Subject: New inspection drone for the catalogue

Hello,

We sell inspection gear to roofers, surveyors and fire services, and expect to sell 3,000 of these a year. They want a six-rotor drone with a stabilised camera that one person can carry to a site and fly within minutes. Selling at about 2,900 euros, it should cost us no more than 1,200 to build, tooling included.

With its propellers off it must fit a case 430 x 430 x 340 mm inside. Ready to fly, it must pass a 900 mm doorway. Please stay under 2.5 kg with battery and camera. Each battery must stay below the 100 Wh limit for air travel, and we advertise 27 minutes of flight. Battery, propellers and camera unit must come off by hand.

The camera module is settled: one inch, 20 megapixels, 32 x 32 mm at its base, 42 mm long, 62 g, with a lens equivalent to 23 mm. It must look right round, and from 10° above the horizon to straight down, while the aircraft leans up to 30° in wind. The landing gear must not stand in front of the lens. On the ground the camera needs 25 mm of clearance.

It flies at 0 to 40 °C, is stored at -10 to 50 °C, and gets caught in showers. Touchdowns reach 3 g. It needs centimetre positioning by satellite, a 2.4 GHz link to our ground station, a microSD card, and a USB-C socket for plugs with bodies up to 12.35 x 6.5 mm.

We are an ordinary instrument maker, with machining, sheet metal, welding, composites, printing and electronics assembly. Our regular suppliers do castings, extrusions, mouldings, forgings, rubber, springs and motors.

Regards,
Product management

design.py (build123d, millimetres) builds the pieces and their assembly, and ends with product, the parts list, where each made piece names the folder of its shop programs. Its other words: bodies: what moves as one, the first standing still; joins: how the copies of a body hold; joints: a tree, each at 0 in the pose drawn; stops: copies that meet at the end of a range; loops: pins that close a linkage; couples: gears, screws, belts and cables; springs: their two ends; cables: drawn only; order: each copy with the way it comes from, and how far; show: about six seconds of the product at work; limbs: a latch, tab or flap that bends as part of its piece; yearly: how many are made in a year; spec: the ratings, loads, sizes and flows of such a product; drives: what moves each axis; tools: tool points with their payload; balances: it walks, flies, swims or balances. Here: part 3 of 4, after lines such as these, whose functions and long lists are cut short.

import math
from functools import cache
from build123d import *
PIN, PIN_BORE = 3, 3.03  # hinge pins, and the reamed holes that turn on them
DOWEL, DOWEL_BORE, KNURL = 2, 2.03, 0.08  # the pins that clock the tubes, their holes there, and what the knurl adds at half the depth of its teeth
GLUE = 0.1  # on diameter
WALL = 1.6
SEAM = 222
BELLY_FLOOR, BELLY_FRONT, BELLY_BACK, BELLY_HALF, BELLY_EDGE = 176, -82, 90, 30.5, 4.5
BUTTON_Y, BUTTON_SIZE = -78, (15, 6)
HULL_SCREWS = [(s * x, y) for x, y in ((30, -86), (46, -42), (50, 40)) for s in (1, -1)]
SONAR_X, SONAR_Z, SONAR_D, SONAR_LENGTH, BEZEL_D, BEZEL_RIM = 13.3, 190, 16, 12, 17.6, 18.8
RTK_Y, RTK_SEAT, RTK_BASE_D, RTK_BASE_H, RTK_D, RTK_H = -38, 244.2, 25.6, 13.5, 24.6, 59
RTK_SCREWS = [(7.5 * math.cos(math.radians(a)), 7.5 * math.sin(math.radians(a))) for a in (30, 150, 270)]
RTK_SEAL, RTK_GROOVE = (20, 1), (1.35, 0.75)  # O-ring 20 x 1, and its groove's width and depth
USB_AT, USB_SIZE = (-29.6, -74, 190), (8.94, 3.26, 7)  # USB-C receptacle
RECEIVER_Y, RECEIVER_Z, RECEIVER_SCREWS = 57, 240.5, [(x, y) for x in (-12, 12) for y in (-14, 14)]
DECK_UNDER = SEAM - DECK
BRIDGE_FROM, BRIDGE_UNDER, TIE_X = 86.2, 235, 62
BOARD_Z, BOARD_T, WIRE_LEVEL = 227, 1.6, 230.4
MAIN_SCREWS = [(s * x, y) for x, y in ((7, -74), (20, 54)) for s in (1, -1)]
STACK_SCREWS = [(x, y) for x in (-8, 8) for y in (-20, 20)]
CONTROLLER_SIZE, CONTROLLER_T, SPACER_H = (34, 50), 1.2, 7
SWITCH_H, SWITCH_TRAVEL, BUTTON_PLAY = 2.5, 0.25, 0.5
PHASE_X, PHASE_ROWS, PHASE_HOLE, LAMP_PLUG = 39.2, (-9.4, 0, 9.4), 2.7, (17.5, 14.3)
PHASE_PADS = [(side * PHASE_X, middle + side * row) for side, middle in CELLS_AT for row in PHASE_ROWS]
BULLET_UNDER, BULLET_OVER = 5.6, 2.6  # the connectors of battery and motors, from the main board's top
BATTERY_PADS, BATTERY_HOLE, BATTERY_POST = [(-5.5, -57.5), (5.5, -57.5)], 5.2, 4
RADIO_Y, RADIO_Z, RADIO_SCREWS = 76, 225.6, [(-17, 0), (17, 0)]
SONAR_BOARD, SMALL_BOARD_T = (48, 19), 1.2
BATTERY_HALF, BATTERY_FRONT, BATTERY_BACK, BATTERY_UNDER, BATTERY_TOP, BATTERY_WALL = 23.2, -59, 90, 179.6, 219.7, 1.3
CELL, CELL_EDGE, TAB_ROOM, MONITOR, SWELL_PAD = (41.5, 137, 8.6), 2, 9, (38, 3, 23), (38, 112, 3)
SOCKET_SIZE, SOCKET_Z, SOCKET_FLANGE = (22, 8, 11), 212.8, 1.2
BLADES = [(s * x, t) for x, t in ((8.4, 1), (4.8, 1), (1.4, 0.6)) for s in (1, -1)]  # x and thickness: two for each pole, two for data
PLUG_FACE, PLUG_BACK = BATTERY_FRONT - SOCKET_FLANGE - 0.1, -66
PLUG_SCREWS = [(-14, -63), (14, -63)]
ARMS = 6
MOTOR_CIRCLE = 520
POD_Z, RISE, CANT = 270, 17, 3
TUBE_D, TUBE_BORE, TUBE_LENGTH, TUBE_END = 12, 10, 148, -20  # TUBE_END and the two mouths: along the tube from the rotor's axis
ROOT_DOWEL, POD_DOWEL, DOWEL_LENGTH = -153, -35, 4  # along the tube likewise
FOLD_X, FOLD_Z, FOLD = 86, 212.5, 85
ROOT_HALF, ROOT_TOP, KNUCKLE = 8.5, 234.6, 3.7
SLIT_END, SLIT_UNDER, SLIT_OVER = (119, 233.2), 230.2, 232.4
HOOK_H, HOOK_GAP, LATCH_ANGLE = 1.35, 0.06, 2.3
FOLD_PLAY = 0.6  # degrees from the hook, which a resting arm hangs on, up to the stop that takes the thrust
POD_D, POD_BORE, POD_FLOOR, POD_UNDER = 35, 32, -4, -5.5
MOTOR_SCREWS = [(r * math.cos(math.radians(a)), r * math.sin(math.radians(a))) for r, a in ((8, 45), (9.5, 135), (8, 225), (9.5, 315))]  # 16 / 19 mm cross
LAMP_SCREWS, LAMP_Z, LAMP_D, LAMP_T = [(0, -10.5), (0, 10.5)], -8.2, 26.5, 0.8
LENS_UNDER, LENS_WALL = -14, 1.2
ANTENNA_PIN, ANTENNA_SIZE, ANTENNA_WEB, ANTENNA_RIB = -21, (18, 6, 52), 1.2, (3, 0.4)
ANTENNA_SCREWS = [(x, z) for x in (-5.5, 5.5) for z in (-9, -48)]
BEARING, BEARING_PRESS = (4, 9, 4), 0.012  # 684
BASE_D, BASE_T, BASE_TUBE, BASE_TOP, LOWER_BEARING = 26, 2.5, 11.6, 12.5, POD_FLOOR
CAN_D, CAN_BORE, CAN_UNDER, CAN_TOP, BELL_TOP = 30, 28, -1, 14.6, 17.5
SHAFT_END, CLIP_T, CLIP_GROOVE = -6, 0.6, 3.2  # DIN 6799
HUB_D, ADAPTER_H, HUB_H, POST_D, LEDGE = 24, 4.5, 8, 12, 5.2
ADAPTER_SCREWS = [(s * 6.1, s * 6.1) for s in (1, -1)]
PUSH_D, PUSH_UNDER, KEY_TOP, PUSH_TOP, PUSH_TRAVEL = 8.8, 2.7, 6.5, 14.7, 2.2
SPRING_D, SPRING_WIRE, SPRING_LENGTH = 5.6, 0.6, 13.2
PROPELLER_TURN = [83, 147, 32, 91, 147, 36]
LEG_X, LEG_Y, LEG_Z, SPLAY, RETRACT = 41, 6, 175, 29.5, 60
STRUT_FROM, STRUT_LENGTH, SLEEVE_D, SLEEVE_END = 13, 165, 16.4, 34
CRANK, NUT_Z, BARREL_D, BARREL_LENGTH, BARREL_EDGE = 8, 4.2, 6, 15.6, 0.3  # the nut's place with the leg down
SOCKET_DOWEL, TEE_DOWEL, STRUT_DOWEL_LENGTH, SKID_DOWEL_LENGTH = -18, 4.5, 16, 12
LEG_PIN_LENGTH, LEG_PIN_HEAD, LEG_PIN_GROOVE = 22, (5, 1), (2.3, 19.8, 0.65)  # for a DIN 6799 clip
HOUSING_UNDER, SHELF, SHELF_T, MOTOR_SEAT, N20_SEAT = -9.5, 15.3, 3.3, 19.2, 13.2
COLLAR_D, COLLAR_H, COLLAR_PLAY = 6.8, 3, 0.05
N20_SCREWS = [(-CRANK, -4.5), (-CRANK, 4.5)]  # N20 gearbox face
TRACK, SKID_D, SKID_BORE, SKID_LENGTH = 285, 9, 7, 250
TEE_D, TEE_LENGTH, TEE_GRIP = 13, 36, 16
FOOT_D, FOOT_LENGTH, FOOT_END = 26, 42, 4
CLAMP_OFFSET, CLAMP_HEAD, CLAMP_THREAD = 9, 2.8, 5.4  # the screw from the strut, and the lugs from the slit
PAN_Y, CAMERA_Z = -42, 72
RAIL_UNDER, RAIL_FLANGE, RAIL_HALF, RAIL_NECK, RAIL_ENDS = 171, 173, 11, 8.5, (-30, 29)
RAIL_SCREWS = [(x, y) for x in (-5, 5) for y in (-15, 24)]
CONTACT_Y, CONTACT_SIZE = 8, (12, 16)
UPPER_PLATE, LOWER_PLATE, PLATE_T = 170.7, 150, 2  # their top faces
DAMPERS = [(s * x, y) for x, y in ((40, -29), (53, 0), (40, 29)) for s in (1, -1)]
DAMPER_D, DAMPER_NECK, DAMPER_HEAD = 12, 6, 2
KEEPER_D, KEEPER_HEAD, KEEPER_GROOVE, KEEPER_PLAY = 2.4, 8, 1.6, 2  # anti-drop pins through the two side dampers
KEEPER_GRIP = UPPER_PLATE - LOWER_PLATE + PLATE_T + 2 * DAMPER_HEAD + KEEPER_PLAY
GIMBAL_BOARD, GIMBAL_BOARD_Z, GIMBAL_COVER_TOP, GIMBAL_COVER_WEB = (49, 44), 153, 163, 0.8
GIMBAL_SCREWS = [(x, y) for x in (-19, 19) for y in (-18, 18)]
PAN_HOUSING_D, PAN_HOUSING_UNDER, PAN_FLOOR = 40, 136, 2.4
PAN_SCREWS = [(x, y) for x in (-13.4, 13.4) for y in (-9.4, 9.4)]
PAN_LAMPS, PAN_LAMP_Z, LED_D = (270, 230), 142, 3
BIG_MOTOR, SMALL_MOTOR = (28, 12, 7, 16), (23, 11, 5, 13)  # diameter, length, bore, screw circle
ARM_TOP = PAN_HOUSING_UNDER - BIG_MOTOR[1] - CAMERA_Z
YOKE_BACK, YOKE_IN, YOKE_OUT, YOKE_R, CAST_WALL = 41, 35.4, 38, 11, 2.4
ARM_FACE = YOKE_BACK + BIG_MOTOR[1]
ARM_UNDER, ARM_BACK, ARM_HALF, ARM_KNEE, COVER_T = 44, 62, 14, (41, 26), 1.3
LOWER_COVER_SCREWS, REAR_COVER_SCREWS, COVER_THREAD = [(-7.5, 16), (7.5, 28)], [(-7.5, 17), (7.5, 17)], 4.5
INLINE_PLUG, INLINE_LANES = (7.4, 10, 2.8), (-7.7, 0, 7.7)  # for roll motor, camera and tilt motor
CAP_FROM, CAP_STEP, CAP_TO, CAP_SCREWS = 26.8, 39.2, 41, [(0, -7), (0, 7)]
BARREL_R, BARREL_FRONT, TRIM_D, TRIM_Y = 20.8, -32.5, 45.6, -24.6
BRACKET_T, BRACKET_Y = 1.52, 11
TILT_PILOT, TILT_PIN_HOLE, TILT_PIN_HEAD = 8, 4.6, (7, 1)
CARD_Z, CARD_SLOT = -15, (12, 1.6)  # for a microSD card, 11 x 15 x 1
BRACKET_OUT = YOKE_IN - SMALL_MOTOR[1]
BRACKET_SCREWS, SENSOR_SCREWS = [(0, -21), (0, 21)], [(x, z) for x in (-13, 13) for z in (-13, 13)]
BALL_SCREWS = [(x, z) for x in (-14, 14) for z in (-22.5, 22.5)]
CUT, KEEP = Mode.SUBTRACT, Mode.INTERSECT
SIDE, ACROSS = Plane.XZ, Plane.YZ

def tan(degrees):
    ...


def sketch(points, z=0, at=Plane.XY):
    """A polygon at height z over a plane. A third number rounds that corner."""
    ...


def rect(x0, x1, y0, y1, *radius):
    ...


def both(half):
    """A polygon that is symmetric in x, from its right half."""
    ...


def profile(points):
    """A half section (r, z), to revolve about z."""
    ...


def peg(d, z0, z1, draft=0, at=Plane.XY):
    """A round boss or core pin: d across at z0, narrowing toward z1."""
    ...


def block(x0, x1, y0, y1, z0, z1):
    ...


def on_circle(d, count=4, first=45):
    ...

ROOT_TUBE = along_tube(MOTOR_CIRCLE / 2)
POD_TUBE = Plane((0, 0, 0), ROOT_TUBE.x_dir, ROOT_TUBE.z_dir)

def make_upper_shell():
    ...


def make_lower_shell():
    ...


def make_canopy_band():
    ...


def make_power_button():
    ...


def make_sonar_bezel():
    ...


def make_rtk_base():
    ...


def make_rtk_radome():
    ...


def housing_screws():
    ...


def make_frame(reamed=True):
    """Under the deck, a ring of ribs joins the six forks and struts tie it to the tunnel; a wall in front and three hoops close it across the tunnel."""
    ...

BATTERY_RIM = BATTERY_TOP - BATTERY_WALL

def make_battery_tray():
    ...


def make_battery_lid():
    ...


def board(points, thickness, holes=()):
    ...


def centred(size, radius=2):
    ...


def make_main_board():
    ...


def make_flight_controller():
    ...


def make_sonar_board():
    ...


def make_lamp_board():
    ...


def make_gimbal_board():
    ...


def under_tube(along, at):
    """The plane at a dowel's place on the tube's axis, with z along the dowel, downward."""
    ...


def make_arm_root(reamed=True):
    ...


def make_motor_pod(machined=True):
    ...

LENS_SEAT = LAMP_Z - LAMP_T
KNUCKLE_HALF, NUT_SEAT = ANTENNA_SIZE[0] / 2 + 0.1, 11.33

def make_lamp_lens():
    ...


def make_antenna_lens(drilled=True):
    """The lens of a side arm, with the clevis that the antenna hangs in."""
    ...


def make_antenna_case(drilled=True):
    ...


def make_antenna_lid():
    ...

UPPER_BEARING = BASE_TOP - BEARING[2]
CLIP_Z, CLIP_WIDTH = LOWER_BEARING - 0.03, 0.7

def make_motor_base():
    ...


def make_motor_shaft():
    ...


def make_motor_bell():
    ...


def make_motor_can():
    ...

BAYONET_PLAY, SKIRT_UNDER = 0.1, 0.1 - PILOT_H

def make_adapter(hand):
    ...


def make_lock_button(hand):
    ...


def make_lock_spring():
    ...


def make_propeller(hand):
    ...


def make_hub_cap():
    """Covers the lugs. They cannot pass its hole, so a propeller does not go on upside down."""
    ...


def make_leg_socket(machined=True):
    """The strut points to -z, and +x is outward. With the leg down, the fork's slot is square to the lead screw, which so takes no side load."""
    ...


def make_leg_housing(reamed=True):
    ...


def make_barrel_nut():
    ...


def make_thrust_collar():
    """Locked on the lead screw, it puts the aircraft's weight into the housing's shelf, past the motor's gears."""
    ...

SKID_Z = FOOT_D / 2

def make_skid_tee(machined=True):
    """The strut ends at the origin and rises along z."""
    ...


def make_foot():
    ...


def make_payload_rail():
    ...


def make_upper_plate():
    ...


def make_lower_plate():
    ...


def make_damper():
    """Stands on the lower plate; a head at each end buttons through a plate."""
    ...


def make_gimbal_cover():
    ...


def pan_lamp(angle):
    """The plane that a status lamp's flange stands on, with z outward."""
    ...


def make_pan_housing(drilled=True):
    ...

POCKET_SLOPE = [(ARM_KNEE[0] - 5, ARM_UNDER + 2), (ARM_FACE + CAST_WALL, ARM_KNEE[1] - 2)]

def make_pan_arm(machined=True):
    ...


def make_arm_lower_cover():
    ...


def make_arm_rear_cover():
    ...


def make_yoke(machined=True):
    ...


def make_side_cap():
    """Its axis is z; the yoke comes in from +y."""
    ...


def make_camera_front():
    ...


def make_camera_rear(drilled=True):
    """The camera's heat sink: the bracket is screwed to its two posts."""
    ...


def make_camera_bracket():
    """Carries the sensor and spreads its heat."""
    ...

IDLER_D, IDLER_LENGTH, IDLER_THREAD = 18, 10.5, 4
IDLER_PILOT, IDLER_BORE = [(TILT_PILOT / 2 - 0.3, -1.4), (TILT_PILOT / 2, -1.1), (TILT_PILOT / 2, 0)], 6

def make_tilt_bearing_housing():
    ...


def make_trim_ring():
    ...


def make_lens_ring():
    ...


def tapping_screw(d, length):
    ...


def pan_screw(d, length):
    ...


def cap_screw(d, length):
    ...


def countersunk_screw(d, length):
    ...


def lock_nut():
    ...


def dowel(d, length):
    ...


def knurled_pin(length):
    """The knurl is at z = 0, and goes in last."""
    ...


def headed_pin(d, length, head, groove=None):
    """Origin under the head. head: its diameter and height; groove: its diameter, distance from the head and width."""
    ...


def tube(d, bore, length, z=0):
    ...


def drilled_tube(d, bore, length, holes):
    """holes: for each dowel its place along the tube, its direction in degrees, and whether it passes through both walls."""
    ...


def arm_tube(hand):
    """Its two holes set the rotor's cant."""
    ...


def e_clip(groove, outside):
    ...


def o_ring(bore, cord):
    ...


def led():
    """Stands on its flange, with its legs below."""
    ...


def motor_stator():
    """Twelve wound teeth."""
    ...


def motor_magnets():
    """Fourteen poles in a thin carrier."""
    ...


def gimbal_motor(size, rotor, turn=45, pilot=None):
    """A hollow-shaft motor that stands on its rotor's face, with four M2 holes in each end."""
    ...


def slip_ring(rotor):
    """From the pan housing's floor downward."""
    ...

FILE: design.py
def leg_motor():
    """N20 gear motor with its encoder; the gearbox's face is at z = 0, and the motor above."""
    with BuildPart() as part:
        add(block(-5, 5, -6, 6, 0, 9))
        extrude(sketch(rect(-5, 5, -6, 6, 3.5), 9), 15)
        add([peg(4, 0, -0.7), peg(9, 24, 27), block(-5, 5, -6, 6, 27, 28.2)])
        add(peg(3.05, -0.7, 5), mode=CUT)
        with Locations(*((0, y) for _, y in N20_SCREWS)):
            add(peg(1.6, 0, 2.6), mode=CUT)
    return part.part


LEAD_SCREW = MOTOR_SEAT - HOUSING_UNDER - 0.7


def box_part(size, z=0, radius=0.5):
    return extrude(sketch(centred(size, radius), z), size[2], mode=Mode.PRIVATE)


def module(size, shield, holes):
    """A bought board with its shield."""
    with BuildPart() as part:
        add(board(centred(size), 1, holes))
        add(box_part(shield, 1))
    return part.part


def pouch_cell():
    width, length, thickness = CELL
    return extrude(sketch(rect(-width / 2, width / 2, 0, thickness, CELL_EDGE), 0, SIDE), length, dir=(0, 1, 0), mode=Mode.PRIVATE)


def battery_socket():
    """The pack's contacts lie deep in slots. Its two flanges grip the tray's wall, whose outer face is at y = 0."""
    width, depth, height = SOCKET_SIZE
    top = BATTERY_RIM - SOCKET_Z - 0.05
    with BuildPart() as part:
        add(block(-width / 2, width / 2, 0, depth, -height / 2, top))
        add([block(-width / 2 - 2.5, width / 2 + 2.5, y, y + SOCKET_FLANGE, -height / 2 - 1.5, top) for y in (-SOCKET_FLANGE, BATTERY_WALL + 0.15)])
        add([block(x - t / 2 - 0.1, x + t / 2 + 0.1, -SOCKET_FLANGE, depth - 1.5, -4.5, 4.5) for x, t in BLADES], mode=CUT)
    return part.part


def battery_plug():
    """Hangs under the deck. Its blades point aft, and its two posts rise through the deck into the main board."""
    y = BATTERY_PADS[0][1]
    with BuildPart() as part:
        add([block(-17.5, 17.5, PLUG_BACK, PLUG_FACE, SOCKET_Z - 6, DECK_UNDER), block(-9, 9, PLUG_BACK + 1, y + 3, DECK_UNDER, SEAM + 1.5)])
        add([block(x - t / 2, x + t / 2, PLUG_FACE, PLUG_FACE + 7, SOCKET_Z - 4, SOCKET_Z + 4) for x, t in BLADES])
        with Locations(*((x, y, SEAM) for x, y in BATTERY_PADS)):
            add(dowel(BATTERY_POST, 9.5))
        with Locations(*PLUG_SCREWS):
            add(peg(2, DECK_UNDER, DECK_UNDER - 5), mode=CUT)
    return part.part


def bullet(hole, under, over, bore=0):
    """A round gold connector in a hole of the main board, on whose top its collar stands."""
    r = (hole - GLUE) / 2
    return revolve(profile([(bore / 2, -under), (r, -under), (r, 0), (r + 0.4, 0), (r + 0.4, over), (bore / 2, over)]), mode=Mode.PRIVATE)


def gel_isolator():
    """Its stud holds the main board down, and only gel joins that to the threaded insert above."""
    with BuildPart() as part:
        with BuildSketch():
            RegularPolygon(2.5, 6, major_radius=False)
        extrude(amount=1.2)
        add([peg(4.8, 1.2, SPACER_H), peg(2, 0, -6)])
        add(peg(2, SPACER_H, SPACER_H - 2.4), mode=CUT)
    return part.part


def usb_socket():
    """Its mouth is at z = 0."""
    length, width, depth = USB_SIZE
    with BuildPart() as part:
        extrude(sketch(centred((length, width), 1.2)), -depth)
        extrude(sketch(centred((8.34, 2.56), 1.2)), -6.2, mode=CUT)
        add(block(-3.35, 3.35, -0.35, 0.35, -6.2, -1.8))
    return part.part


def image_processor():
    """With its card holder; z points forward from its back."""
    with BuildPart() as part:
        add([box_part((21, 34, 8)), block(-7, 7, CARD_Z - 1, CARD_Z + 1, -5.8, 0)])
        add(block(-5.6, 5.6, CARD_Z - 0.55, CARD_Z + 0.55, -5.8, 6.8), mode=CUT)
    return part.part


def tact_switch():
    with BuildPart() as part:
        add(box_part((4.2, 3.2, 1.8)))
        add(peg(2.45, 1 - SWITCH_TRAVEL, 1.8), mode=CUT)
    return part.part


def helix_antenna():
    """The element stands on its amplifier."""
    return revolve(profile([(0, 0), (9, 0), (9, 46), (8, 46), (8, 1.6), (0, 1.6)]), mode=Mode.PRIVATE)


def cable_tie():
    """Closed round an arm's wires at the level of the main board's top, on its adhesive stand-off."""
    level = WIRE_LEVEL - SEAM
    with BuildPart() as part:
        extrude(sketch(both([(4, 0), (4, 1.2), (1.5, 2.4), (1.5, level - 2), (5.6, level - 2, 1.5), (5.6, level + 2, 1.5)]), 0, ACROSS), 1.25, both=True)
        extrude(sketch(rect(-4.8, 4.8, level - 1.2, level + 1.2, 0.8), 0, ACROSS), 1.25, both=True, mode=CUT)
    return part.part


def cable_bush():
    """For a hole of 7 mm; its flange stands on z = 0."""
    return revolve(profile([(2.9, -CAST_WALL), (3.48, -CAST_WALL), (3.48, 0), (4.3, 0), (4.3, 0.5), (2.9, 0.5, 0.3)]), mode=Mode.PRIVATE)


def sonar():
    with BuildPart() as part:
        revolve(profile([(0, -SONAR_LENGTH), (SONAR_D / 2, -SONAR_LENGTH), (SONAR_D / 2, 0.6, 0.5), (6.6, 0.6),
                         (6.6, -0.6), (4.2, -0.6), (4.2, 0.2), (3.4, 0.2), (3.4, -1.5), (1.2, -1.5), (0.8, 0), (0, 0)]))
    return part.part


def camera_module():
    """Sensor board, mount and lens; z points forward from the bracket."""
    with BuildPart() as part:
        add(box_part((32, 32, 6), 0, 2))
        revolve(profile([(0, 6), (14, 6), (14, 30), (10.8, 32), (10.8, 39.6), (0, 39.6)]))
        with Locations(*SENSOR_SCREWS):
            add(peg(2, 0, 4.5), mode=CUT)
        revolve(profile([(0, 39.6), (10.5, 39.6), (5, 41.5, 14), (0, 41.5)]))
    return part.part


# ---------------------------------------------------------------- places
def facing(point, way):
    """For a screw or pin at a point, with its z along way."""
    return Plane(point, z_dir=way).location


UP, DOWN, FORWARD, BACK, RIGHT, LEFT = (0, 0, 1), (0, 0, -1), (0, -1, 0), (0, 1, 0), (1, 0, 0), (-1, 0, 0)
ARM_NAMES = ["right", "rear right", "rear left", "left", "front left", "front right"]  # as seen from the front
HANDS = [1, -1] * 3
PIN_SIDES = [-1, -1, 1] * 2  # the cheek that each arm's pin goes in by
ARM = [Rot(0, 0, 360 / ARMS * k) for k in range(ARMS)]
POD = [arm * Pos(MOTOR_CIRCLE / 2, 0, POD_Z) * Rot(0, -RISE, 0) * Rot(CANT * hand, 0, 0) * Rot(0, RISE, 0) for arm, hand in zip(ARM, HANDS)]
ROTOR = [pod * Rot(0, 0, turn - 360 / ARMS * k) for k, (pod, turn) in enumerate(zip(POD, PROPELLER_TURN))]
LOCK = [rotor * Pos(0, 0, BELL_TOP) for rotor in ROTOR]
SIDE_ARMS, PLAIN_ARMS = (0, 3), (1, 2, 4, 5)
ANTENNA = [POD[k] * Pos(0, 0, ANTENNA_PIN) for k in SIDE_ARMS]
LEG = [Pos(0, LEG_Y) * Rot(0, 0, a) * Pos(LEG_X, 0, LEG_Z) for a in (0, 180)]
STRUT = [leg * Rot(0, -SPLAY, 0) for leg in LEG]
TEE = [strut * Pos(0, 0, -STRUT_FROM - STRUT_LENGTH) for strut in STRUT]
SKID = [leg * Pos(TRACK / 2 - LEG_X, 0, SKID_Z - LEG_Z) for leg in LEG]
LEG_PIN = [leg * facing((0, 0.05 - LEG_PIN_GROOVE[1] / 2, 0), FORWARD) for leg in LEG]
ROOT_PIN, POD_PIN = (under_tube(along, at).offset(TUBE_BORE / 2 + DOWEL_LENGTH).location * Rot(180, 0, 0) for along, at in ((ROOT_DOWEL, ROOT_TUBE), (POD_DOWEL, POD_TUBE)))
STRUT_DOWELS = (TEE_DOWEL, STRUT_FROM + STRUT_LENGTH + SOCKET_DOWEL)
MOUNT, HEAD = Pos(0, PAN_Y), Pos(0, PAN_Y, CAMERA_Z)
KEEPER = [MOUNT * Pos(x, y, UPPER_PLATE + DAMPER_HEAD) for x, y in DAMPERS[2:4]]
PAN_LAMP = [MOUNT * pan_lamp(angle).location for angle in PAN_LAMPS]
SLOPE_TOP, SLOPE_FOOT = (Vector(0, y, z) for y, z in POCKET_SLOPE)
INLINE_AT = HEAD * Plane((SLOPE_TOP + SLOPE_FOOT) / 2, RIGHT, Vector(RIGHT).cross(SLOPE_FOOT - SLOPE_TOP)).location  # y runs down the slope
RTK = Pos(0, RTK_Y, RTK_SEAT)
CELL_Z = BATTERY_UNDER + BATTERY_WALL
CELL_FRONT = BATTERY_FRONT + BATTERY_WALL + TAB_ROOM
MONITOR_Y = BATTERY_FRONT + BATTERY_WALL + 0.45 + MONITOR[1] / 2
CONTROLLER_Z = BOARD_Z + BOARD_T + SPACER_H
SONAR_BOARD_AT = Plane((0, BELLY_FRONT + SONAR_LENGTH, SONAR_Z), (-1, 0, 0), BACK).location
LAMP_AT = Pos(0, 0, LAMP_Z) * Rot(180, 0, 0)
PAN_MOTOR_AT = HEAD * Pos(0, 0, ARM_TOP)
ROLL_MOTOR_AT = HEAD * Plane((0, YOKE_BACK, 0), RIGHT, BACK).location
TILT_MOTOR_AT = HEAD * ACROSS.offset(BRACKET_OUT).location
IDLER_AT = HEAD * Rot(0, 180, 0) * ACROSS.offset(BRACKET_OUT).location
CAP_AT = [HEAD * Rot(0, a, 0) for a in (90, -90)]
LENS_AT = HEAD * SIDE.location

if __name__ == "__main__":
    root, pod, lens, side_lens, lamp = make_arm_root(), make_motor_pod(), make_lamp_lens(), make_antenna_lens(), make_lamp_board()
    base, shaft, bell, can, stator, magnets, clip = make_motor_base(), make_motor_shaft(), make_motor_bell(), make_motor_can(), motor_stator(), motor_magnets(), e_clip(CLIP_GROOVE, 7)
    outer_ring, inner_ring, spring = tube(BEARING[1], 5.6, BEARING[2]), tube(5.6, BEARING[0], BEARING[2]), make_lock_spring()
    adapter, button, propeller, spar = ({hand: make(hand) for hand in (1, -1)} for make in (make_adapter, make_lock_button, make_propeller, arm_tube))
    strut = drilled_tube(TUBE_D, TUBE_BORE, STRUT_LENGTH, [(z, 90, True) for z in STRUT_DOWELS])
    skid = drilled_tube(SKID_D, SKID_BORE, SKID_LENGTH, [(SKID_LENGTH / 2 + TEE_LENGTH / 3, 0, True)])
    arm_dowel, strut_dowel, skid_dowel = (knurled_pin(length) for length in (DOWEL_LENGTH, STRUT_DOWEL_LENGTH, SKID_DOWEL_LENGTH))
    case, lid, radiator, nut = make_antenna_case(), make_antenna_lid(), box_part((14, 0.8, 32), -44.5, 0.2), lock_nut()
    housing, socket, tee, foot, barrel, gear_motor = make_leg_housing(), make_leg_socket(), make_skid_tee(), make_foot(), make_barrel_nut(), leg_motor()
    bezel, transducer, damper, cap = make_sonar_bezel(), sonar(), make_damper(), make_side_cap()
    fold_pin, lead_screw, cell, spacer, sunk, hub_cap = dowel(PIN, 22), peg(3, 5, -LEAD_SCREW), pouch_cell(), gel_isolator(), countersunk_screw(2, 5), make_hub_cap()
    leg_pin, leg_clip = headed_pin(PIN, LEG_PIN_LENGTH, LEG_PIN_HEAD, LEG_PIN_GROOVE), e_clip(LEG_PIN_GROOVE[0], 6)
    keeper, keeper_clip = headed_pin(KEEPER_D, KEEPER_GRIP + 2.3, (KEEPER_HEAD, 1), (KEEPER_GROOVE, KEEPER_GRIP, CLIP_WIDTH)), e_clip(KEEPER_GROOVE, KEEPER_HEAD)
    phase_connector, post_socket = bullet(PHASE_HOLE, BULLET_UNDER, BULLET_OVER), bullet(BATTERY_HOLE, BULLET_UNDER - 1, BULLET_OVER, BATTERY_POST)
    inline_plug, status_lamp = box_part(INLINE_PLUG), led()
    big_rotor, bush, tie, collar = gimbal_motor(BIG_MOTOR, True), cable_bush(), cable_tie(), make_thrust_collar()

    assembly = Compound(children=[
        Pos() * make_frame(),  # Frame-1
        Pos() * make_upper_shell(),  # Upper shell-1
        Pos() * make_lower_shell(),  # Lower shell-1
        Pos() * make_canopy_band(),  # Canopy band-1
        Pos() * make_power_button(),  # Power button-1
        *[facing((x, y, DECK_UNDER - 1.5), DOWN) * tapping_screw(2, 8) for x, y in HULL_SCREWS],  # Hull screw
        *[facing((s * SONAR_X, BELLY_FRONT, SONAR_Z), FORWARD) * bezel for s in (1, -1)],  # Sonar bezel
        *[facing((s * SONAR_X, BELLY_FRONT, SONAR_Z), FORWARD) * transducer for s in (1, -1)],  # Sonar transducer
        SONAR_BOARD_AT * make_sonar_board(),  # Sonar board-1
        Plane(USB_AT, UP, LEFT).location * usb_socket(),  # USB socket-1
        RTK * make_rtk_base(),  # RTK base-1
        RTK * Pos(0, 0, RTK_GROOVE[1] / 2) * o_ring(*RTK_SEAL),  # RTK seal-1
        RTK * Pos(0, 0, RTK_BASE_H) * make_rtk_radome(),  # RTK radome-1
        RTK * Pos(0, 0, 7) * helix_antenna(),  # RTK helix-1
        *[RTK * facing((x, y, -1.8), DOWN) * tapping_screw(2, 6) for x, y in RTK_SCREWS],  # RTK screw
        Pos(0, RECEIVER_Y, RECEIVER_Z - 1) * module((31, 35), (16, 22, 3.5), RECEIVER_SCREWS),  # RTK receiver-1
        *[facing((x, RECEIVER_Y + y, RECEIVER_Z - 1), DOWN) * tapping_screw(2, 6) for x, y in RECEIVER_SCREWS],  # Receiver screw
        Pos(0, 0, BOARD_Z) * make_main_board(),  # Main board-1
        *[Pos(x, y, BOARD_Z + BOARD_T) * phase_connector for x, y in PHASE_PADS],  # Phase connector
        *[Pos(x, y, BOARD_Z + BOARD_T) * post_socket for x, y in BATTERY_PADS],  # Supply terminal
        Pos(0, BUTTON_Y, BOARD_Z + BOARD_T) * tact_switch(),  # Power switch-1
        Pos(0, BUTTON_Y, BOARD_Z + BOARD_T) * peg(2.4, 1, SWITCH_H),  # Switch plunger-1
        *[Pos(x, y, BOARD_Z + BOARD_T) * tapping_screw(2, 6) for x, y in MAIN_SCREWS],  # Main board screw
        *[Pos(x, y, BOARD_Z + BOARD_T) * spacer for x, y in STACK_SCREWS],  # Damping spacer
        Pos(0, 0, CONTROLLER_Z) * make_flight_controller(),  # Flight controller-1
        *[Pos(x, y, CONTROLLER_Z + CONTROLLER_T) * pan_screw(2, 3) for x, y in STACK_SCREWS],  # Stack screw
        Pos(0, RADIO_Y, RADIO_Z) * module((42, 24), (26, 20, 3), RADIO_SCREWS),  # Radio-1
        *[Pos(x, RADIO_Y + y, RADIO_Z + 1) * tapping_screw(2, 6) for x, y in RADIO_SCREWS],  # Radio screw
        Pos() * battery_plug(),  # Battery plug-1
        *[Pos(x, y, SEAM) * pan_screw(2, 5) for x, y in PLUG_SCREWS],  # Plug screw
        Pos() * make_battery_tray(),  # Battery tray-1
        Pos() * make_battery_lid(),  # Battery lid-1
        *[Pos(0, CELL_FRONT, CELL_Z + k * CELL[2]) * cell for k in range(4)],  # Cell
        Pos(0, CELL_FRONT + 2 + SWELL_PAD[1] / 2, CELL_Z + 4 * CELL[2]) * box_part(SWELL_PAD),  # Swelling pad-1
        Pos(0, MONITOR_Y, CELL_Z) * box_part(MONITOR),  # Battery monitor-1
        Pos(0, BATTERY_FRONT, SOCKET_Z) * battery_socket(),  # Battery socket-1
        *[arm * Pos(TIE_X, 0, SEAM) * tie for arm in ARM],  # Cable tie
        *[arm * root for arm in ARM],  # Arm root
        *[arm * facing((FOLD_X, 11 * side, FOLD_Z), (0, -side, 0)) * fold_pin for arm, side in zip(ARM, PIN_SIDES)],  # Fold pin
        *[arm * ROOT_TUBE.offset(TUBE_END - TUBE_LENGTH).location * spar[1] for arm in ARM[::2]],  # Arm tube CCW
        *[arm * ROOT_TUBE.offset(TUBE_END - TUBE_LENGTH).location * spar[-1] for arm in ARM[1::2]],  # Arm tube CW
        *[at * pod for at in POD],  # Motor pod
        *[at * arm_dowel for arm, motor in zip(ARM, POD) for at in (arm * ROOT_PIN, motor * POD_PIN)],  # Arm dowel
        *[at * base for at in POD],  # Motor base
        *[at * stator for at in POD],  # Motor stator
        *[at * Pos(0, 0, z) * outer_ring for at in POD for z in (LOWER_BEARING, UPPER_BEARING)],  # Motor bearing outer ring
        *[at * Pos(0, 0, z) * inner_ring for at in POD for z in (LOWER_BEARING, UPPER_BEARING)],  # Motor bearing inner ring
        *[at * facing((x, y, POD_UNDER), DOWN) * cap_screw(2.5, 4) for at in POD for x, y in MOTOR_SCREWS],  # Motor screw, thread lock
        *[at * shaft for at in ROTOR],  # Motor shaft
        *[at * Pos(0, 0, LOWER_BEARING - CLIP_T - 0.08) * clip for at in ROTOR],  # Shaft clip
        *[at * bell for at in ROTOR],  # Motor bell
        *[at * can for at in ROTOR],  # Motor can
        *[at * magnets for at in ROTOR],  # Motor magnets
        *[at * adapter[1] for at in LOCK[::2]],  # Adapter CCW
        *[at * adapter[-1] for at in LOCK[1::2]],  # Adapter CW
        *[at * button[1] for at in LOCK[::2]],  # Lock button CCW
        *[at * button[-1] for at in LOCK[1::2]],  # Lock button CW
        *[at * spring for at in LOCK],  # Lock spring
        *[at * Pos(x, y, 2.4) * cap_screw(2, 5) for at in LOCK for x, y in ADAPTER_SCREWS],  # Adapter screw, thread lock
        *[at * Pos(0, 0, ADAPTER_H) * propeller[1] for at in LOCK[::2]],  # Propeller CCW
        *[at * Pos(0, 0, ADAPTER_H) * propeller[-1] for at in LOCK[1::2]],  # Propeller CW
        *[at * Pos(0, 0, ADAPTER_H + HUB_H) * hub_cap for at in LOCK],  # Hub cap
        *[at * LAMP_AT * lamp for at in POD],  # Lamp board
        *[POD[k] * lens for k in PLAIN_ARMS],  # Lamp lens
        *[POD[k] * side_lens for k in SIDE_ARMS],  # Antenna lens
        *[at * facing((x, y, LENS_SEAT - LENS_WALL), DOWN) * tapping_screw(2, 6) for at in POD for x, y in LAMP_SCREWS],  # Lens screw
        *[at * case for at in ANTENNA],  # Antenna case
        *[at * lid for at in ANTENNA],  # Antenna lid
        *[at * Pos(0, 1.6 - ANTENNA_SIZE[1] / 2, 0) * radiator for at in ANTENNA],  # Antenna radiator
        *[at * facing((x, ANTENNA_WEB, z), BACK) * tapping_screw(1.4, 4) for at in ANTENNA for x, z in ANTENNA_SCREWS],  # Antenna screw
        *[at * facing((NUT_SEAT, 0, 0), RIGHT) * cap_screw(2, 25) for at in ANTENNA],  # Antenna bolt
        *[at * Plane((-NUT_SEAT, 0, 0), UP, LEFT).location * nut for at in ANTENNA],  # Antenna nut
        *[at * housing for at in LEG],  # Leg housing
        *[Pos(x, y, SEAM) * tapping_screw(2, 8) for x, y in housing_screws()],  # Leg housing screw
        *[at * Pos(-CRANK, 0, MOTOR_SEAT) * gear_motor for at in LEG],  # Leg motor
        *[at * Pos(-CRANK, 0, MOTOR_SEAT) * lead_screw for at in LEG],  # Leg lead screw
        *[at * Pos(-CRANK, 0, SHELF + COLLAR_PLAY) * collar for at in LEG],  # Thrust collar
        *[at * facing((x, y, N20_SEAT), DOWN) * cap_screw(1.6, 8) for at in LEG for x, y in N20_SCREWS],  # Leg motor screw
        *[at * Pos(-CRANK, 0, NUT_Z) * Rot(90, 0, 0) * barrel for at in LEG],  # Barrel nut
        *[at * leg_pin for at in LEG_PIN],  # Leg pin
        *[at * Pos(0, 0, -LEG_PIN_GROOVE[1] - CLIP_T) * leg_clip for at in LEG_PIN],  # Leg pin clip
        *[at * socket for at in STRUT],  # Leg socket
        *[at * strut for at in TEE],  # Strut
        *[at * tee for at in TEE],  # Skid tee
        *[at * facing((-CLAMP_OFFSET, -CLAMP_HEAD, z), FORWARD) * tapping_screw(2, 8) for at in TEE for z in (TEE_GRIP - 5, STRUT_FROM + STRUT_LENGTH - SLEEVE_END + 5)],  # Clamp screw
        *[at * facing((0, -STRUT_DOWEL_LENGTH / 2, z), BACK) * strut_dowel for at in TEE for z in STRUT_DOWELS],  # Strut dowel
        *[at * Plane((0, -SKID_LENGTH / 2, 0), UP, BACK).location * skid for at in SKID],  # Skid
        *[at * facing((0, TEE_LENGTH / 3, TEE_D / 2 - 0.2), DOWN) * skid_dowel for at in SKID],  # Skid dowel
        *[at * facing((0, s * (SKID_LENGTH / 2 + FOOT_END), 0), (0, -s, 0)) * foot for at in SKID for s in (1, -1)],  # Foot
        MOUNT * make_payload_rail(),  # Payload rail-1
        *[MOUNT * Pos(x, y, BELLY_FLOOR + WALL) * tapping_screw(2, 6) for x, y in RAIL_SCREWS],  # Rail screw
        MOUNT * Pos(0, CONTACT_Y, RAIL_UNDER - 0.15) * box_part((*CONTACT_SIZE, 4)),  # Payload contacts-1
        MOUNT * make_upper_plate(),  # Upper damper plate-1
        MOUNT * Pos(0, CONTACT_Y, RAIL_UNDER - 0.15 - 3) * box_part((*CONTACT_SIZE, 3)),  # Payload pads-1
        *[MOUNT * Pos(x, y, LOWER_PLATE) * damper for x, y in DAMPERS],  # Damper
        *[at * keeper for at in KEEPER],  # Anti-drop pin
        *[at * Pos(0, 0, -KEEPER_GRIP - CLIP_T) * keeper_clip for at in KEEPER],  # Anti-drop clip
        MOUNT * make_lower_plate(),  # Lower damper plate-1
        MOUNT * Pos(0, 0, GIMBAL_BOARD_Z) * make_gimbal_board(),  # Gimbal board-1
        MOUNT * make_gimbal_cover(),  # Gimbal cover-1
        *[MOUNT * Pos(x, y, GIMBAL_BOARD_Z + SMALL_BOARD_T + GIMBAL_COVER_WEB) * tapping_screw(2, 6) for x, y in GIMBAL_SCREWS],  # Gimbal cover screw
        MOUNT * make_pan_housing(),  # Pan housing-1
        *[at * status_lamp for at in PAN_LAMP],  # Status lamp
        *[MOUNT * Pos(x, y, LOWER_PLATE) * tapping_screw(2, 8) for x, y in PAN_SCREWS],  # Pan housing screw
        MOUNT * Pos(0, 0, PAN_HOUSING_UNDER + PAN_FLOOR) * slip_ring(False),  # Slip ring-1
        MOUNT * Pos(0, 0, PAN_HOUSING_UNDER + PAN_FLOOR) * slip_ring(True),  # Slip ring rotor-1
        PAN_MOTOR_AT * gimbal_motor(BIG_MOTOR, False, 0),  # Pan motor stator-1
        PAN_MOTOR_AT * big_rotor,  # Pan motor rotor-1
        *[MOUNT * Pos(x, y, PAN_HOUSING_UNDER + PAN_FLOOR) * pan_screw(2, 5) for x, y in on_circle(BIG_MOTOR[3], first=0)],  # Pan stator screw
        *[HEAD * facing((x, y, ARM_TOP - CAST_WALL), DOWN) * pan_screw(2, 5) for x, y in on_circle(BIG_MOTOR[3])],  # Pan rotor screw
        HEAD * make_pan_arm(),  # Pan arm-1
        *[INLINE_AT * Pos(x, 0) * inline_plug for x in INLINE_LANES],  # Gimbal plug
        HEAD * make_arm_lower_cover(),  # Pan arm lower cover-1
        HEAD * make_arm_rear_cover(),  # Pan arm rear cover-1
        *[HEAD * facing((x, y, ARM_UNDER - COVER_T), DOWN) * pan_screw(2, 5) for x, y in LOWER_COVER_SCREWS],  # Lower cover screw
        *[HEAD * facing((x, ARM_BACK + COVER_T, z), BACK) * pan_screw(2, 5) for x, z in REAR_COVER_SCREWS],  # Rear cover screw
        ROLL_MOTOR_AT * gimbal_motor(BIG_MOTOR, False),  # Roll motor stator-1
        ROLL_MOTOR_AT * big_rotor,  # Roll motor rotor-1
        *[HEAD * facing((x, ARM_FACE + CAST_WALL, z), BACK) * pan_screw(2, 5) for x, z in on_circle(BIG_MOTOR[3])],  # Roll stator screw
        *[HEAD * facing((x, YOKE_BACK - CAST_WALL, z), FORWARD) * pan_screw(2, 5) for x, z in on_circle(BIG_MOTOR[3])],  # Roll rotor screw
        HEAD * make_yoke(),  # Yoke-1
        *[HEAD * facing((0, y, 0), side) * bush for y, side in ((ARM_FACE + CAST_WALL, BACK), (YOKE_BACK - CAST_WALL, FORWARD))],  # Cable bush
        *[at * cap for at in CAP_AT],  # Side cap
        *[at * Pos(z, y, CAP_TO) * sunk for at in CAP_AT for y, z in CAP_SCREWS],  # Side cap screw
        TILT_MOTOR_AT * gimbal_motor(SMALL_MOTOR, False),  # Tilt motor stator-1
        TILT_MOTOR_AT * gimbal_motor(SMALL_MOTOR, True, pilot=IDLER_PILOT),  # Tilt motor rotor-1
        *[HEAD * facing((YOKE_OUT - 0.04, y, z), RIGHT) * pan_screw(2, 5) for y, z in on_circle(SMALL_MOTOR[3])],  # Tilt stator screw
        *[HEAD * facing((s * (BRACKET_OUT - BRACKET_T), y, z), (-s, 0, 0)) * cap_screw(2, 4) for s, turn in ((1, 45), (-1, 0)) for y, z in on_circle(SMALL_MOTOR[3], first=turn)],  # Cheek screw
        IDLER_AT * make_tilt_bearing_housing(),  # Tilt bearing housing-1
        IDLER_AT * Pos(0, 0, IDLER_LENGTH - BEARING[2]) * outer_ring,  # Tilt bearing outer ring-1
        IDLER_AT * Pos(0, 0, IDLER_LENGTH - BEARING[2]) * inner_ring,  # Tilt bearing inner ring-1
        HEAD * facing((-YOKE_OUT, 0, 0), LEFT) * headed_pin(BEARING[0], 8, TILT_PIN_HEAD),  # Tilt pin-1
        HEAD * make_camera_bracket(),  # Camera bracket-1
        LENS_AT * Pos(0, 0, -BRACKET_Y) * camera_module(),  # Camera module-1
        *[HEAD * facing((x, BRACKET_Y + BRACKET_T, z), BACK) * pan_screw(2, 5) for x, z in SENSOR_SCREWS],  # Sensor screw
        LENS_AT * Pos(0, 0, -BRACKET_Y - BRACKET_T - 8) * image_processor(),  # Image processor-1
        HEAD * make_camera_rear(),  # Camera rear shell-1
        *[HEAD * facing((x, BRACKET_Y, z), FORWARD) * pan_screw(2, 5) for x, z in BRACKET_SCREWS],  # Bracket screw
        HEAD * make_camera_front(),  # Camera front shell-1
        *[HEAD * facing((x, 1.4, z), BACK) * tapping_screw(2, 6) for x, z in BALL_SCREWS],  # Camera screw
        LENS_AT * Pos(0, 0, -TRIM_Y) * make_trim_ring(),  # Trim ring-1
        LENS_AT * Pos(0, 0, -BARREL_FRONT) * make_lens_ring(),  # Lens ring-1
    ])

# ---------------------------------------------------------------- product
ORANGE, BLACK, GREY = "#ff5a26 plastic", "#1e1e20 plastic", "#3c3c40 plastic"
NYLON, SHELL = "PA6-GF30", "PC-ABS"


def made(folder, material, finish, **more):
    return {"folder": folder, "material": material, "finish": finish, **more}


def bought(name, finish, grams, **more):
    return {"bought": name, "finish": finish, "grams": grams, **more}


def carbon(d, bore, length, grams, holes):
    return bought(f"carbon fibre tube {d} x {bore} x {length}, {holes}", BLACK, grams, material="carbon fibre")


def knurled(length, grams):
    return bought(f"stainless pin {DOWEL} x {length}, knurled at one end", "stainless steel", grams, material="stainless steel 304")


def tapped(d, pitch, spots, z0, z1):
    return [{"male": False, "d": d, "pitch": pitch, "from": [x, y, z0], "to": [x, y, z1]} for x, y in spots]


def motor_parts(axis, size, name, grams, turn=45):
    _, length, _, circle = size
    return {f"{axis} motor stator": bought(name, "#2a2a2c paint", grams[0], threads=tapped(2, 0.4, on_circle(circle, first=turn), length, length - 3.4)),
            f"{axis} motor rotor": bought(name, "#8a8a8e paint", grams[1], threads=tapped(2, 0.4, on_circle(circle), 0, 3.4))}


# Machine screws that go into metal, and the legs' thrust collars, are set with thread locker.
SCREWS = {
    "TAPPING 2x6": ["RTK screw", "Receiver screw", "Main board screw", "Radio screw", "Lens screw", "Rail screw", "Gimbal cover screw", "Camera screw"],
    "TAPPING 2x8": ["Hull screw", "Leg housing screw", "Clamp screw", "Pan housing screw"],
    "ISO7045 M2x3": ["Stack screw"],
    "TAPPING 1.4x4": ["Antenna screw"],
    "ISO7045 M2x5": ["Plug screw", "Pan stator screw", "Pan rotor screw", "Lower cover screw", "Rear cover screw",
                     "Roll stator screw", "Roll rotor screw", "Tilt stator screw", "Sensor screw", "Bracket screw"],
    "ISO4762 M2x25": ["Antenna bolt"],
    "ISO10511 M2": ["Antenna nut"],
    "ISO4762 M2.5x4": ["Motor screw, thread lock"],
    "ISO4762 M2x5": ["Adapter screw, thread lock"],
    "ISO4762 M2x4": ["Cheek screw"],
    "ISO4762 M1.6x8": ["Leg motor screw"],
    "ISO10642 M2x5": ["Side cap screw"],
    "ISO2338 3x22": ["Fold pin"],
    "DIN6799 3.2": ["Shaft clip"],
    "DIN6799 2.3": ["Leg pin clip"],
    "ORING 20x1": ["RTK seal"],
    "LED 3": ["Status lamp"],
    "BEARING 684": ["Motor bearing outer ring", "Motor bearing inner ring", "Tilt bearing outer ring", "Tilt bearing inner ring"],
}
ROTOR_KIT = "frameless brushless outrunner motor 2411, 12N14P, 720 rpm/V, 15.2 V, 12 A peak, sensorless"
LEG_MOTOR = "N20 gear motor 12 V 100:1, 300 rpm, 0.1 N m stall, with encoder, suppression capacitor and M3 lead screw"
BIG_GIMBAL_MOTOR = "hollow-shaft brushless gimbal motor 2206, 12 V, 0.05 N m, with two bearings and magnetic encoder"
SMALL_GIMBAL_MOTOR = "hollow-shaft brushless gimbal motor 1805, 12 V, 0.025 N m, with two bearings and magnetic encoder"
TACT_SWITCH = "tact switch 4.2 x 3.2 x 2.5, 1.6 N"
SLIP_RING = "capsule slip ring 6.8 mm, 18 gold circuits, 1 A"
BATTERY_CONNECTOR = "battery connector with four power and two data blades, 100 A"

PIECES = {
    "Frame": made("frame", NYLON, BLACK),
    "Upper shell": made("upper_shell", SHELL, ORANGE),
    "Lower shell": made("lower_shell", SHELL, ORANGE),
    "Canopy band": made("canopy_band", SHELL, BLACK),
    "Power button": made("power_button", "PC", GREY),
    "Sonar bezel": made("sonar_bezel", "aluminium 6061-T6", "aluminium"),
    "Sonar transducer": bought("ultrasonic transducer 40 kHz, 16 mm", BLACK, 2.2),
    "Sonar board": made("sonar_board", "FR4", "green"),
    "USB socket": bought("USB-C receptacle with a four-core lead", "stainless steel", 0.6),
    "RTK base": made("rtk_base", SHELL, BLACK),
    "RTK radome": made("rtk_radome", SHELL, BLACK),
    "RTK helix": bought("quadrifilar helix GNSS antenna element 18 x 46 with amplifier, 3.3 V", "copper", 8),
    "RTK receiver": bought("RTK GNSS receiver module with compass, 5 V 0.15 A", "green", 14),
    "Main board": made("main_board", "FR4", "green"),
    "Phase connector": bought("2 mm gold bullet connector, 25 A, board socket with the wire's plug", "gold", 0.3, material="brass"),
    "Supply terminal": bought("4 mm gold bullet socket, 100 A", "gold", 0.6, material="brass"),
    "Power switch": bought(TACT_SWITCH, BLACK, 0.1),
    "Switch plunger": bought(TACT_SWITCH, BLACK, 0.01),
    "Damping spacer": bought("gel isolator 5 x 7, 0.15 N/mm, with a self-tapping stud and an M2 insert", "blue rubber", 0.5,
                             threads=[{"male": True, "d": 2, "pitch": -0.8, "from": [0, 0, 0], "to": [0, 0, -6]}, *tapped(2, 0.4, [(0, 0)], SPACER_H, SPACER_H - 2.4)]),
    "Flight controller": made("flight_controller", "FR4", "green"),
    "Radio": bought("2.4 GHz control and video radio module with two antenna ports, 5 V 0.8 A", "green", 16),
    "Battery plug": bought(f"{BATTERY_CONNECTOR}, plug", BLACK, 9, threads=tapped(2, 0.4, PLUG_SCREWS, DECK_UNDER, DECK_UNDER - 5)),
    "Battery tray": made("battery_tray", SHELL, GREY),
    "Battery lid": made("battery_lid", SHELL, GREY),
    "Cell": bought("lithium polymer pouch cell 3.8 V 6.2 Ah", "aluminium", 128),
    "Swelling pad": bought("self-adhesive soft foam tape 38 x 3", "black foam", 0.6, material="foam"),
    "Battery monitor": bought("4S protection, balancing and gauge module with shunt and thermistor, 100 A", "green", 14),
    "Battery socket": bought(f"{BATTERY_CONNECTOR}, socket", BLACK, 6),
    "Cable tie": bought("nylon cable tie 2.5 mm with adhesive stand-off", "white plastic", 0.3, material="PA6"),
    "Arm root": made("arm_root", NYLON, ORANGE),
    "Arm tube CCW": carbon(TUBE_D, TUBE_BORE, TUBE_LENGTH, 8, f"two holes {CANT} degrees apart, to the right"),
    "Arm tube CW": carbon(TUBE_D, TUBE_BORE, TUBE_LENGTH, 8, f"two holes {CANT} degrees apart, to the left"),
    "Arm dowel": knurled(DOWEL_LENGTH, 0.1),
    "Motor pod": made("motor_pod", NYLON, ORANGE),
    "Motor base": made("motor_base", "aluminium 6061-T6", "#1e1e20 anodised aluminium"),
    "Motor stator": bought(ROTOR_KIT, "copper", 27),
    "Motor magnets": bought(ROTOR_KIT, "nickel", 10),
    "Motor shaft": made("motor_shaft", "stainless steel 420", "stainless steel"),
    "Motor bell": made("motor_bell", "aluminium 6061-T6", "#1e1e20 anodised aluminium"),
    "Motor can": made("motor_can", "mild steel S235", "#242426 paint"),
    "Adapter CCW": made("adapter_ccw", NYLON, BLACK),
    "Adapter CW": made("adapter_cw", NYLON, BLACK),
    "Lock button CCW": made("lock_button_ccw", "acetal (POM)", "white plastic"),
    "Lock button CW": made("lock_button_cw", "acetal (POM)", BLACK),
    "Lock spring": made("lock_spring", "stainless steel 304", "stainless steel"),
    "Propeller CCW": made("propeller_ccw", NYLON, "#2c2a2a plastic"),
    "Propeller CW": made("propeller_cw", NYLON, "#2c2a2a plastic"),
    "Hub cap": made("hub_cap", NYLON, "#2c2a2a plastic"),
    "Lamp board": made("lamp_board", "FR4", "white"),
    "Lamp lens": made("lamp_lens", "PC", "clear"),
    "Antenna lens": made("antenna_lens", "PC", "clear"),
    "Antenna case": made("antenna_case", SHELL, GREY),
    "Antenna lid": made("antenna_lid", SHELL, GREY),
    "Antenna radiator": bought("2.4 GHz printed dipole antenna 14 x 32 with coaxial lead", "green", 1),
    "Leg housing": made("leg_housing", NYLON, BLACK),
    "Leg motor": bought(LEG_MOTOR, "steel", 12, threads=tapped(1.6, 0.35, [(0, y) for _, y in N20_SCREWS], 0, 2.6)),
    "Leg lead screw": bought(LEG_MOTOR, "stainless steel", 1.4,
                             threads=[{"male": True, "d": 3, "pitch": 0.5, "from": [0, 0, -0.7], "to": [0, 0, -LEAD_SCREW]}]),
    "Barrel nut": made("barrel_nut", "brass C360", "brass"),
    "Thrust collar": made("thrust_collar", "brass C360", "brass"),
    "Leg pin": bought("stainless clevis pin 3 x 22, grooved for a clip", "stainless steel", 1.3, material="stainless steel 304"),
    "Leg socket": made("leg_socket", NYLON, BLACK),
    "Strut": carbon(TUBE_D, TUBE_BORE, STRUT_LENGTH, 9, "two cross holes"),
    "Strut dowel": knurled(STRUT_DOWEL_LENGTH, 0.4),
    "Skid tee": made("skid_tee", NYLON, BLACK),
    "Skid": carbon(SKID_D, SKID_BORE, SKID_LENGTH, 10, "one cross hole"),
    "Skid dowel": knurled(SKID_DOWEL_LENGTH, 0.3),
    "Foot": made("foot", "foam", "black foam"),
    "Payload rail": made("payload_rail", NYLON, BLACK),
    "Payload contacts": bought("ten-way spring contact block, 2 A a way", BLACK, 1.5),
    "Upper damper plate": made("upper_plate", NYLON, BLACK),
    "Payload pads": bought("ten-way gold pad block, 2 A a way", BLACK, 1.2),
    "Damper": made("damper", "silicone", "black rubber"),
    "Anti-drop pin": bought("gimbal anti-drop pin 2.4 x 31, acetal", BLACK, 0.3, material="acetal (POM)"),
    "Anti-drop clip": bought("8 mm clip for a gimbal anti-drop pin, acetal", BLACK, 0.05, material="acetal (POM)"),
    "Lower damper plate": made("lower_plate", NYLON, BLACK),
    "Gimbal board": made("gimbal_board", "FR4", "green"),
    "Gimbal cover": made("gimbal_cover", SHELL, BLACK),
    "Pan housing": made("pan_housing", NYLON, BLACK),
    "Slip ring": bought(SLIP_RING, BLACK, 2.5),
    "Slip ring rotor": bought(SLIP_RING, BLACK, 0.5),
    **motor_parts("Pan", BIG_MOTOR, BIG_GIMBAL_MOTOR, (20, 12), 0),
    **motor_parts("Roll", BIG_MOTOR, BIG_GIMBAL_MOTOR, (20, 12)),
    **motor_parts("Tilt", SMALL_MOTOR, SMALL_GIMBAL_MOTOR, (12, 8)),
    "Pan arm": made("pan_arm", "aluminium A380", "#2a2a2c paint"),
    "Gimbal plug": bought("keyed eight-way wire-to-wire plug with its socket, 0.8 mm pitch, 1 A", "white plastic", 0.2),
    "Pan arm lower cover": made("arm_lower_cover", SHELL, BLACK),
    "Pan arm rear cover": made("arm_rear_cover", SHELL, BLACK),
    "Yoke": made("yoke", "aluminium A380", "#77777b paint"),
    "Cable bush": bought("nylon cable bush for a 7 mm hole", BLACK, 0.1, material="PA6"),
    "Side cap": made("side_cap", SHELL, "#85858a plastic"),
    "Tilt bearing housing": made("tilt_bearing_housing", "aluminium 6061-T6", "aluminium"),
    "Tilt pin": bought("stainless headed pin 4 x 8", "stainless steel", 1.1, material="stainless steel 304"),
    "Camera bracket": made("camera_bracket", "aluminium 5052-H32", "aluminium"),
    "Camera module": bought("one-inch 20 MP camera module with 23 mm equivalent lens and gyro, 1.5 W",
                            "#24424f plastic", 62, threads=tapped(2, 0.4, SENSOR_SCREWS, 0, 4.5)),
    "Image processor": bought("4K video processor module with a push-push microSD holder, 5 V 3 W", "green", 14),
    "Camera rear shell": made("camera_rear", "aluminium A380", "#58585c paint"),

    "Camera front shell": made("camera_front", SHELL, "#303033 plastic"),
    "Trim ring": made("trim_ring", "aluminium 6061-T6", "aluminium"),
    "Lens ring": made("lens_ring", "aluminium 6061-T6", "aluminium"),
    **{name: {"bought": size} for size, names in SCREWS.items() for name in names},
}


def copy(name, k=0):
    return f"{name}-{k + 1}"


def copies(name, count, group=0):
    return [copy(name, group * count + k) for k in range(count)]


def handed(name, k):
    return copy(f"{name} {'CCW' if HANDS[k] > 0 else 'CW'}", k // 2)


def lens_of(k):
    return copy("Antenna lens", SIDE_ARMS.index(k)) if k in SIDE_ARMS else copy("Lamp lens", PLAIN_ARMS.index(k))


def point(place, *xyz):
    return [round(v, 3) + 0 for v in (place * Pos(*xyz)).position]


def way(place, *xyz):
    return [round(v, 5) + 0 for v in ((place * Pos(*xyz)).position - place.position).normalized()]


def put(names, direction=None, travel=30, **more):
    return {"put": [names] if isinstance(names, str) else names, **({"from": list(direction), "travel": travel} if direction else {}), **more}


def group(name, *steps):
    return {"group": name, "steps": list(steps)}


def hinge(name, on, moves, place, axis, at=(0, 0, 0), **more):
    return {"name": name, "type": "hinge", "on": on, "moves": moves, "at": point(place, *at), "axis": way(place, *axis), **more}


def slide(name, on, moves, place, axis, at=(0, 0, 0), **more):
    return {**hinge(name, on, moves, place, axis, at, **more), "type": "slide"}


bodies, joins, joints, stops, limbs, springs, loops, couples, drives = {"airframe": ["Frame-1"]}, [], [], [], [], [], [], [], []
arm_steps, propeller_steps, leg_drive_steps, leg_steps = [], [], [], []
OUTWARD = (1, 0, tan(RISE))

for k, side in enumerate(ARM_NAMES):
    arm, rotor, push = f"{side} arm", f"{side} rotor", f"{side} lock button"
    root, hub_cap, pod, base, stator, shaft, bell, can, magnets, clip, lamp, spring = (copy(n, k) for n in (
        "Arm root", "Hub cap", "Motor pod", "Motor base", "Motor stator", "Motor shaft",
        "Motor bell", "Motor can", "Motor magnets", "Shaft clip", "Lamp board", "Lock spring"))
    outer, inner = copies("Motor bearing outer ring", 2, k), copies("Motor bearing inner ring", 2, k)
    motor_screws, adapter_screws = copies("Motor screw, thread lock", 4, k), copies("Adapter screw, thread lock", 2, k)
    lens_screws, dowels = copies("Lens screw", 2, k), copies("Arm dowel", 2, k)
    adapter, button, propeller, tube_copy = (handed(n, k) for n in ("Adapter", "Lock button", "Propeller", "Arm tube"))
    up, down = way(POD[k], *UP), way(POD[k], *DOWN)
    bodies[arm] = [root, tube_copy, pod, *dowels, base, stator, *outer, *motor_screws, lamp, lens_of(k), *lens_screws]
    bodies[rotor] = [bell, shaft, can, magnets, clip, *inner, adapter, *adapter_screws, propeller, hub_cap, spring]
    bodies[push] = [button]
    # The fold pin is a push fit in the frame, and the lower shell keeps it there.
    joins += [[copy("Cable tie", k), "Frame-1", "glue"], [dowels[0], root, "press"], [dowels[1], pod, "press"], [hub_cap, propeller, "weld"], [tube_copy, root, "glue"],
              [tube_copy, pod, "glue"], [stator, base, "glue"], *([ring, base, "press"] for ring in outer),
              [shaft, bell, "press"], [can, bell, "press"], [magnets, can, "glue"], [clip, shaft, "snap"]]
    limbs.append({"name": f"{side} latch", "of": root, "box": [[80, -9, SLIT_OVER - 0.1], [SLIT_END[0], 9, 240]],
                  "at": point(ARM[k], SLIT_END[0], 0, ROOT_TOP), "axis": way(ARM[k], *FORWARD), "range": [0, LATCH_ANGLE]})
    joints += [hinge(f"{side} fold", "airframe", arm, ARM[k], BACK, (FOLD_X, 0, FOLD_Z), range=[-FOLD_PLAY, FOLD], holds_by=[f"{side} latch", "Frame-1"],
                     after={f"{side} latch": LATCH_ANGLE, **({f"{side} antenna": -90} if k in SIDE_ARMS else {})}),
               hinge(rotor, arm, rotor, POD[k], (0, 0, HANDS[k])),
               slide(push, rotor, push, LOCK[k], DOWN, (0, 0, KEY_TOP), range=[0, PUSH_UNDER])]
    stops += [{"joint": f"{side} fold", "at": angle, "between": [root, "Frame-1"]} for angle in (-FOLD_PLAY, FOLD)]
    stops += [{"joint": push, "at": 0, "between": [button, adapter]}, {"joint": push, "at": PUSH_UNDER, "between": [button, bell]}]
    springs.append({"copy": spring, "from": [rotor, point(LOCK[k], 0, 0, 0)], "to": [push, point(LOCK[k], 0, 0, SPRING_LENGTH)]})
    drives.append({"joint": rotor, "by": [stator, magnets], "rated": 0.08, "peak": 0.15, "speed": 54000})
    antenna_steps = []
    if k in SIDE_ARMS:
        n = SIDE_ARMS.index(k)
        case, lid, radiator, bolt, nut = (copy(f"Antenna {name}", n) for name in ("case", "lid", "radiator", "bolt", "nut"))
        bodies[f"{side} antenna"] = [case, lid, radiator, *copies("Antenna screw", 4, n)]
        bodies[arm] += [bolt, nut]
        joins.append([radiator, case, "glue"])
        joints.append(hinge(f"{side} antenna", arm, f"{side} antenna", ANTENNA[n], RIGHT, range=[-90, 0], holds_by=[case, lens_of(k)]))
        stops += [{"joint": f"{side} antenna", "at": angle, "between": [case, lens_of(k)]} for angle in (-90, 0)]
        antenna_steps = [group(f"{side} antenna", put(case), put(radiator, way(POD[k], *BACK)),
                               put(lid, way(POD[k], *BACK)), put(copies("Antenna screw", 4, n), way(POD[k], *BACK))),
                         put(f"@{side} antenna", down), put(bolt, way(POD[k], *RIGHT), 40), put(nut, way(POD[k], *LEFT), 8)]
    arm_steps += [
        group(arm,
              put(tube_copy), put(root, way(ARM[k], *(-v for v in OUTWARD)), 60), put(pod, way(ARM[k], *OUTWARD), 60),
              put(dowels[0], way(ARM[k] * ROOT_PIN, *DOWN), 10), put(dowels[1], way(POD[k] * POD_PIN, *DOWN), 10),
              group(f"{side} motor", put(base), put([outer[0], inner[0]], down), put([outer[1], inner[1]], up), put(stator, up),
                    group(f"{side} bell", put(bell), put(shaft, up), put(can, down), put(magnets, down)),
                    put(f"@{side} bell", up, 40), put(clip, way(ROTOR[k], *LEFT), 20)),
              put(f"@{side} motor", up, 40), put(motor_screws, down), put(lamp, down),
              put(lens_of(k), down), put(lens_screws, down), *antenna_steps, put(spring, up),
              group(f"{side} lock", put(adapter), put(button, down)), put(f"@{side} lock", up), put(adapter_screws, up)),
        put(f"@{arm}", DOWN, 100), put(copy("Fold pin", k), way(ARM[k], 0, PIN_SIDES[k], 0))]
    propeller_steps += [group(f"{side} propeller", put(propeller), put(hub_cap, up, 10)),
                        put(f"@{side} propeller", path=[[v * rise for v in up] for rise in (BAYONET_PLAY, 30)],
                            lead=4 * BAYONET_PLAY * HANDS[k], at=point(LOCK[k], 0, 0, 0),
                            aside={button: [v * PUSH_TRAVEL for v in down]})]  # a quarter turn, with the button held down

for k, side in enumerate(("right", "left")):
    leg, nut, lead = f"{side} leg", f"{side} leg nut", f"{side} lead screw"
    housing, motor, lead_screw, barrel, pin, socket, strut, tee, skid = (copy(n, k) for n in ("Leg housing", "Leg motor", "Leg lead screw", "Barrel nut", "Leg pin", "Leg socket", "Strut", "Skid tee", "Skid"))
    feet, clamp_screws, dowels = (copies(n, 2, k) for n in ("Foot", "Clamp screw", "Strut dowel"))
    collar, clip, skid_dowel = (copy(n, k) for n in ("Thrust collar", "Leg pin clip", "Skid dowel"))
    bodies.update({leg: [socket, strut, tee, skid, *feet, *clamp_screws, *dowels, skid_dowel], nut: [barrel], lead: [lead_screw, collar]})
    joins += [[clip, pin, "snap"], [dowels[0], tee, "press"], [dowels[1], socket, "press"], [skid_dowel, tee, "press"],
              [collar, lead_screw, "glue"], [strut, socket, "clamp"],
              [strut, tee, "clamp"], [skid, tee, "glue"], *([foot, skid, "glue"] for foot in feet)]
    joints += [hinge(leg, "airframe", leg, LEG[k], FORWARD, range=[0, RETRACT], lifted=True), slide(nut, "airframe", nut, LEG[k], DOWN, (-CRANK, 0, NUT_Z)),
               hinge(lead, "airframe", lead, LEG[k], UP, (-CRANK, 0, SHELF))]
    loops.append({"between": [leg, nut], "type": "slot", "at": point(LEG[k], -CRANK, 0, NUT_Z),
                  "axis": way(LEG[k], *FORWARD), "along": way(LEG[k], *LEFT)})
    stops += [{"joint": leg, "at": 0, "between": [barrel, housing]}, {"joint": leg, "at": RETRACT, "between": [socket, housing]}]
    couples.append({"follows": lead, "drive": nut, "ratio": 360 / 0.5, "between": [lead_screw, barrel]})
    drives.append({"joint": leg, "by": [motor, lead_screw], "rated": 0.4, "peak": 1.5, "speed": 16})
    leg_drive_steps += [group(f"{side} leg drive", put(housing), group(f"{side} leg motor", put([motor, lead_screw]), put(collar, DOWN)),
                              put(f"@{side} leg motor", UP, 60),
                              put(copies("Leg motor screw", 2, k), DOWN)),
                        put(f"@{side} leg drive", DOWN, 60), put(copies("Leg housing screw", 3, k), UP)]
    forward, back = way(LEG[k], *FORWARD), way(LEG[k], *BACK)
    leg_steps += [group(f"{side} skid", put(tee), put(skid, forward, 160), put(skid_dowel, UP, 15), put(feet[0], back, 50), put(feet[1], forward, 50),
                        put(strut, way(TEE[k], *UP)), put(socket, way(TEE[k], *UP)), put(dowels, forward, 20), put(clamp_screws, forward),
                        put(barrel, way(LEG[k], *LEFT), 10)),
                  put(f"@{side} skid", DOWN, 40), put(pin, forward), put(clip, way(LEG_PIN[k], *LEFT), 8)]  # the motor draws the nut up its screw

CELLS, BOARD_TERMINALS = copies("Cell", 4), copies("Phase connector", len(PHASE_PADS)) + copies("Supply terminal", 2)
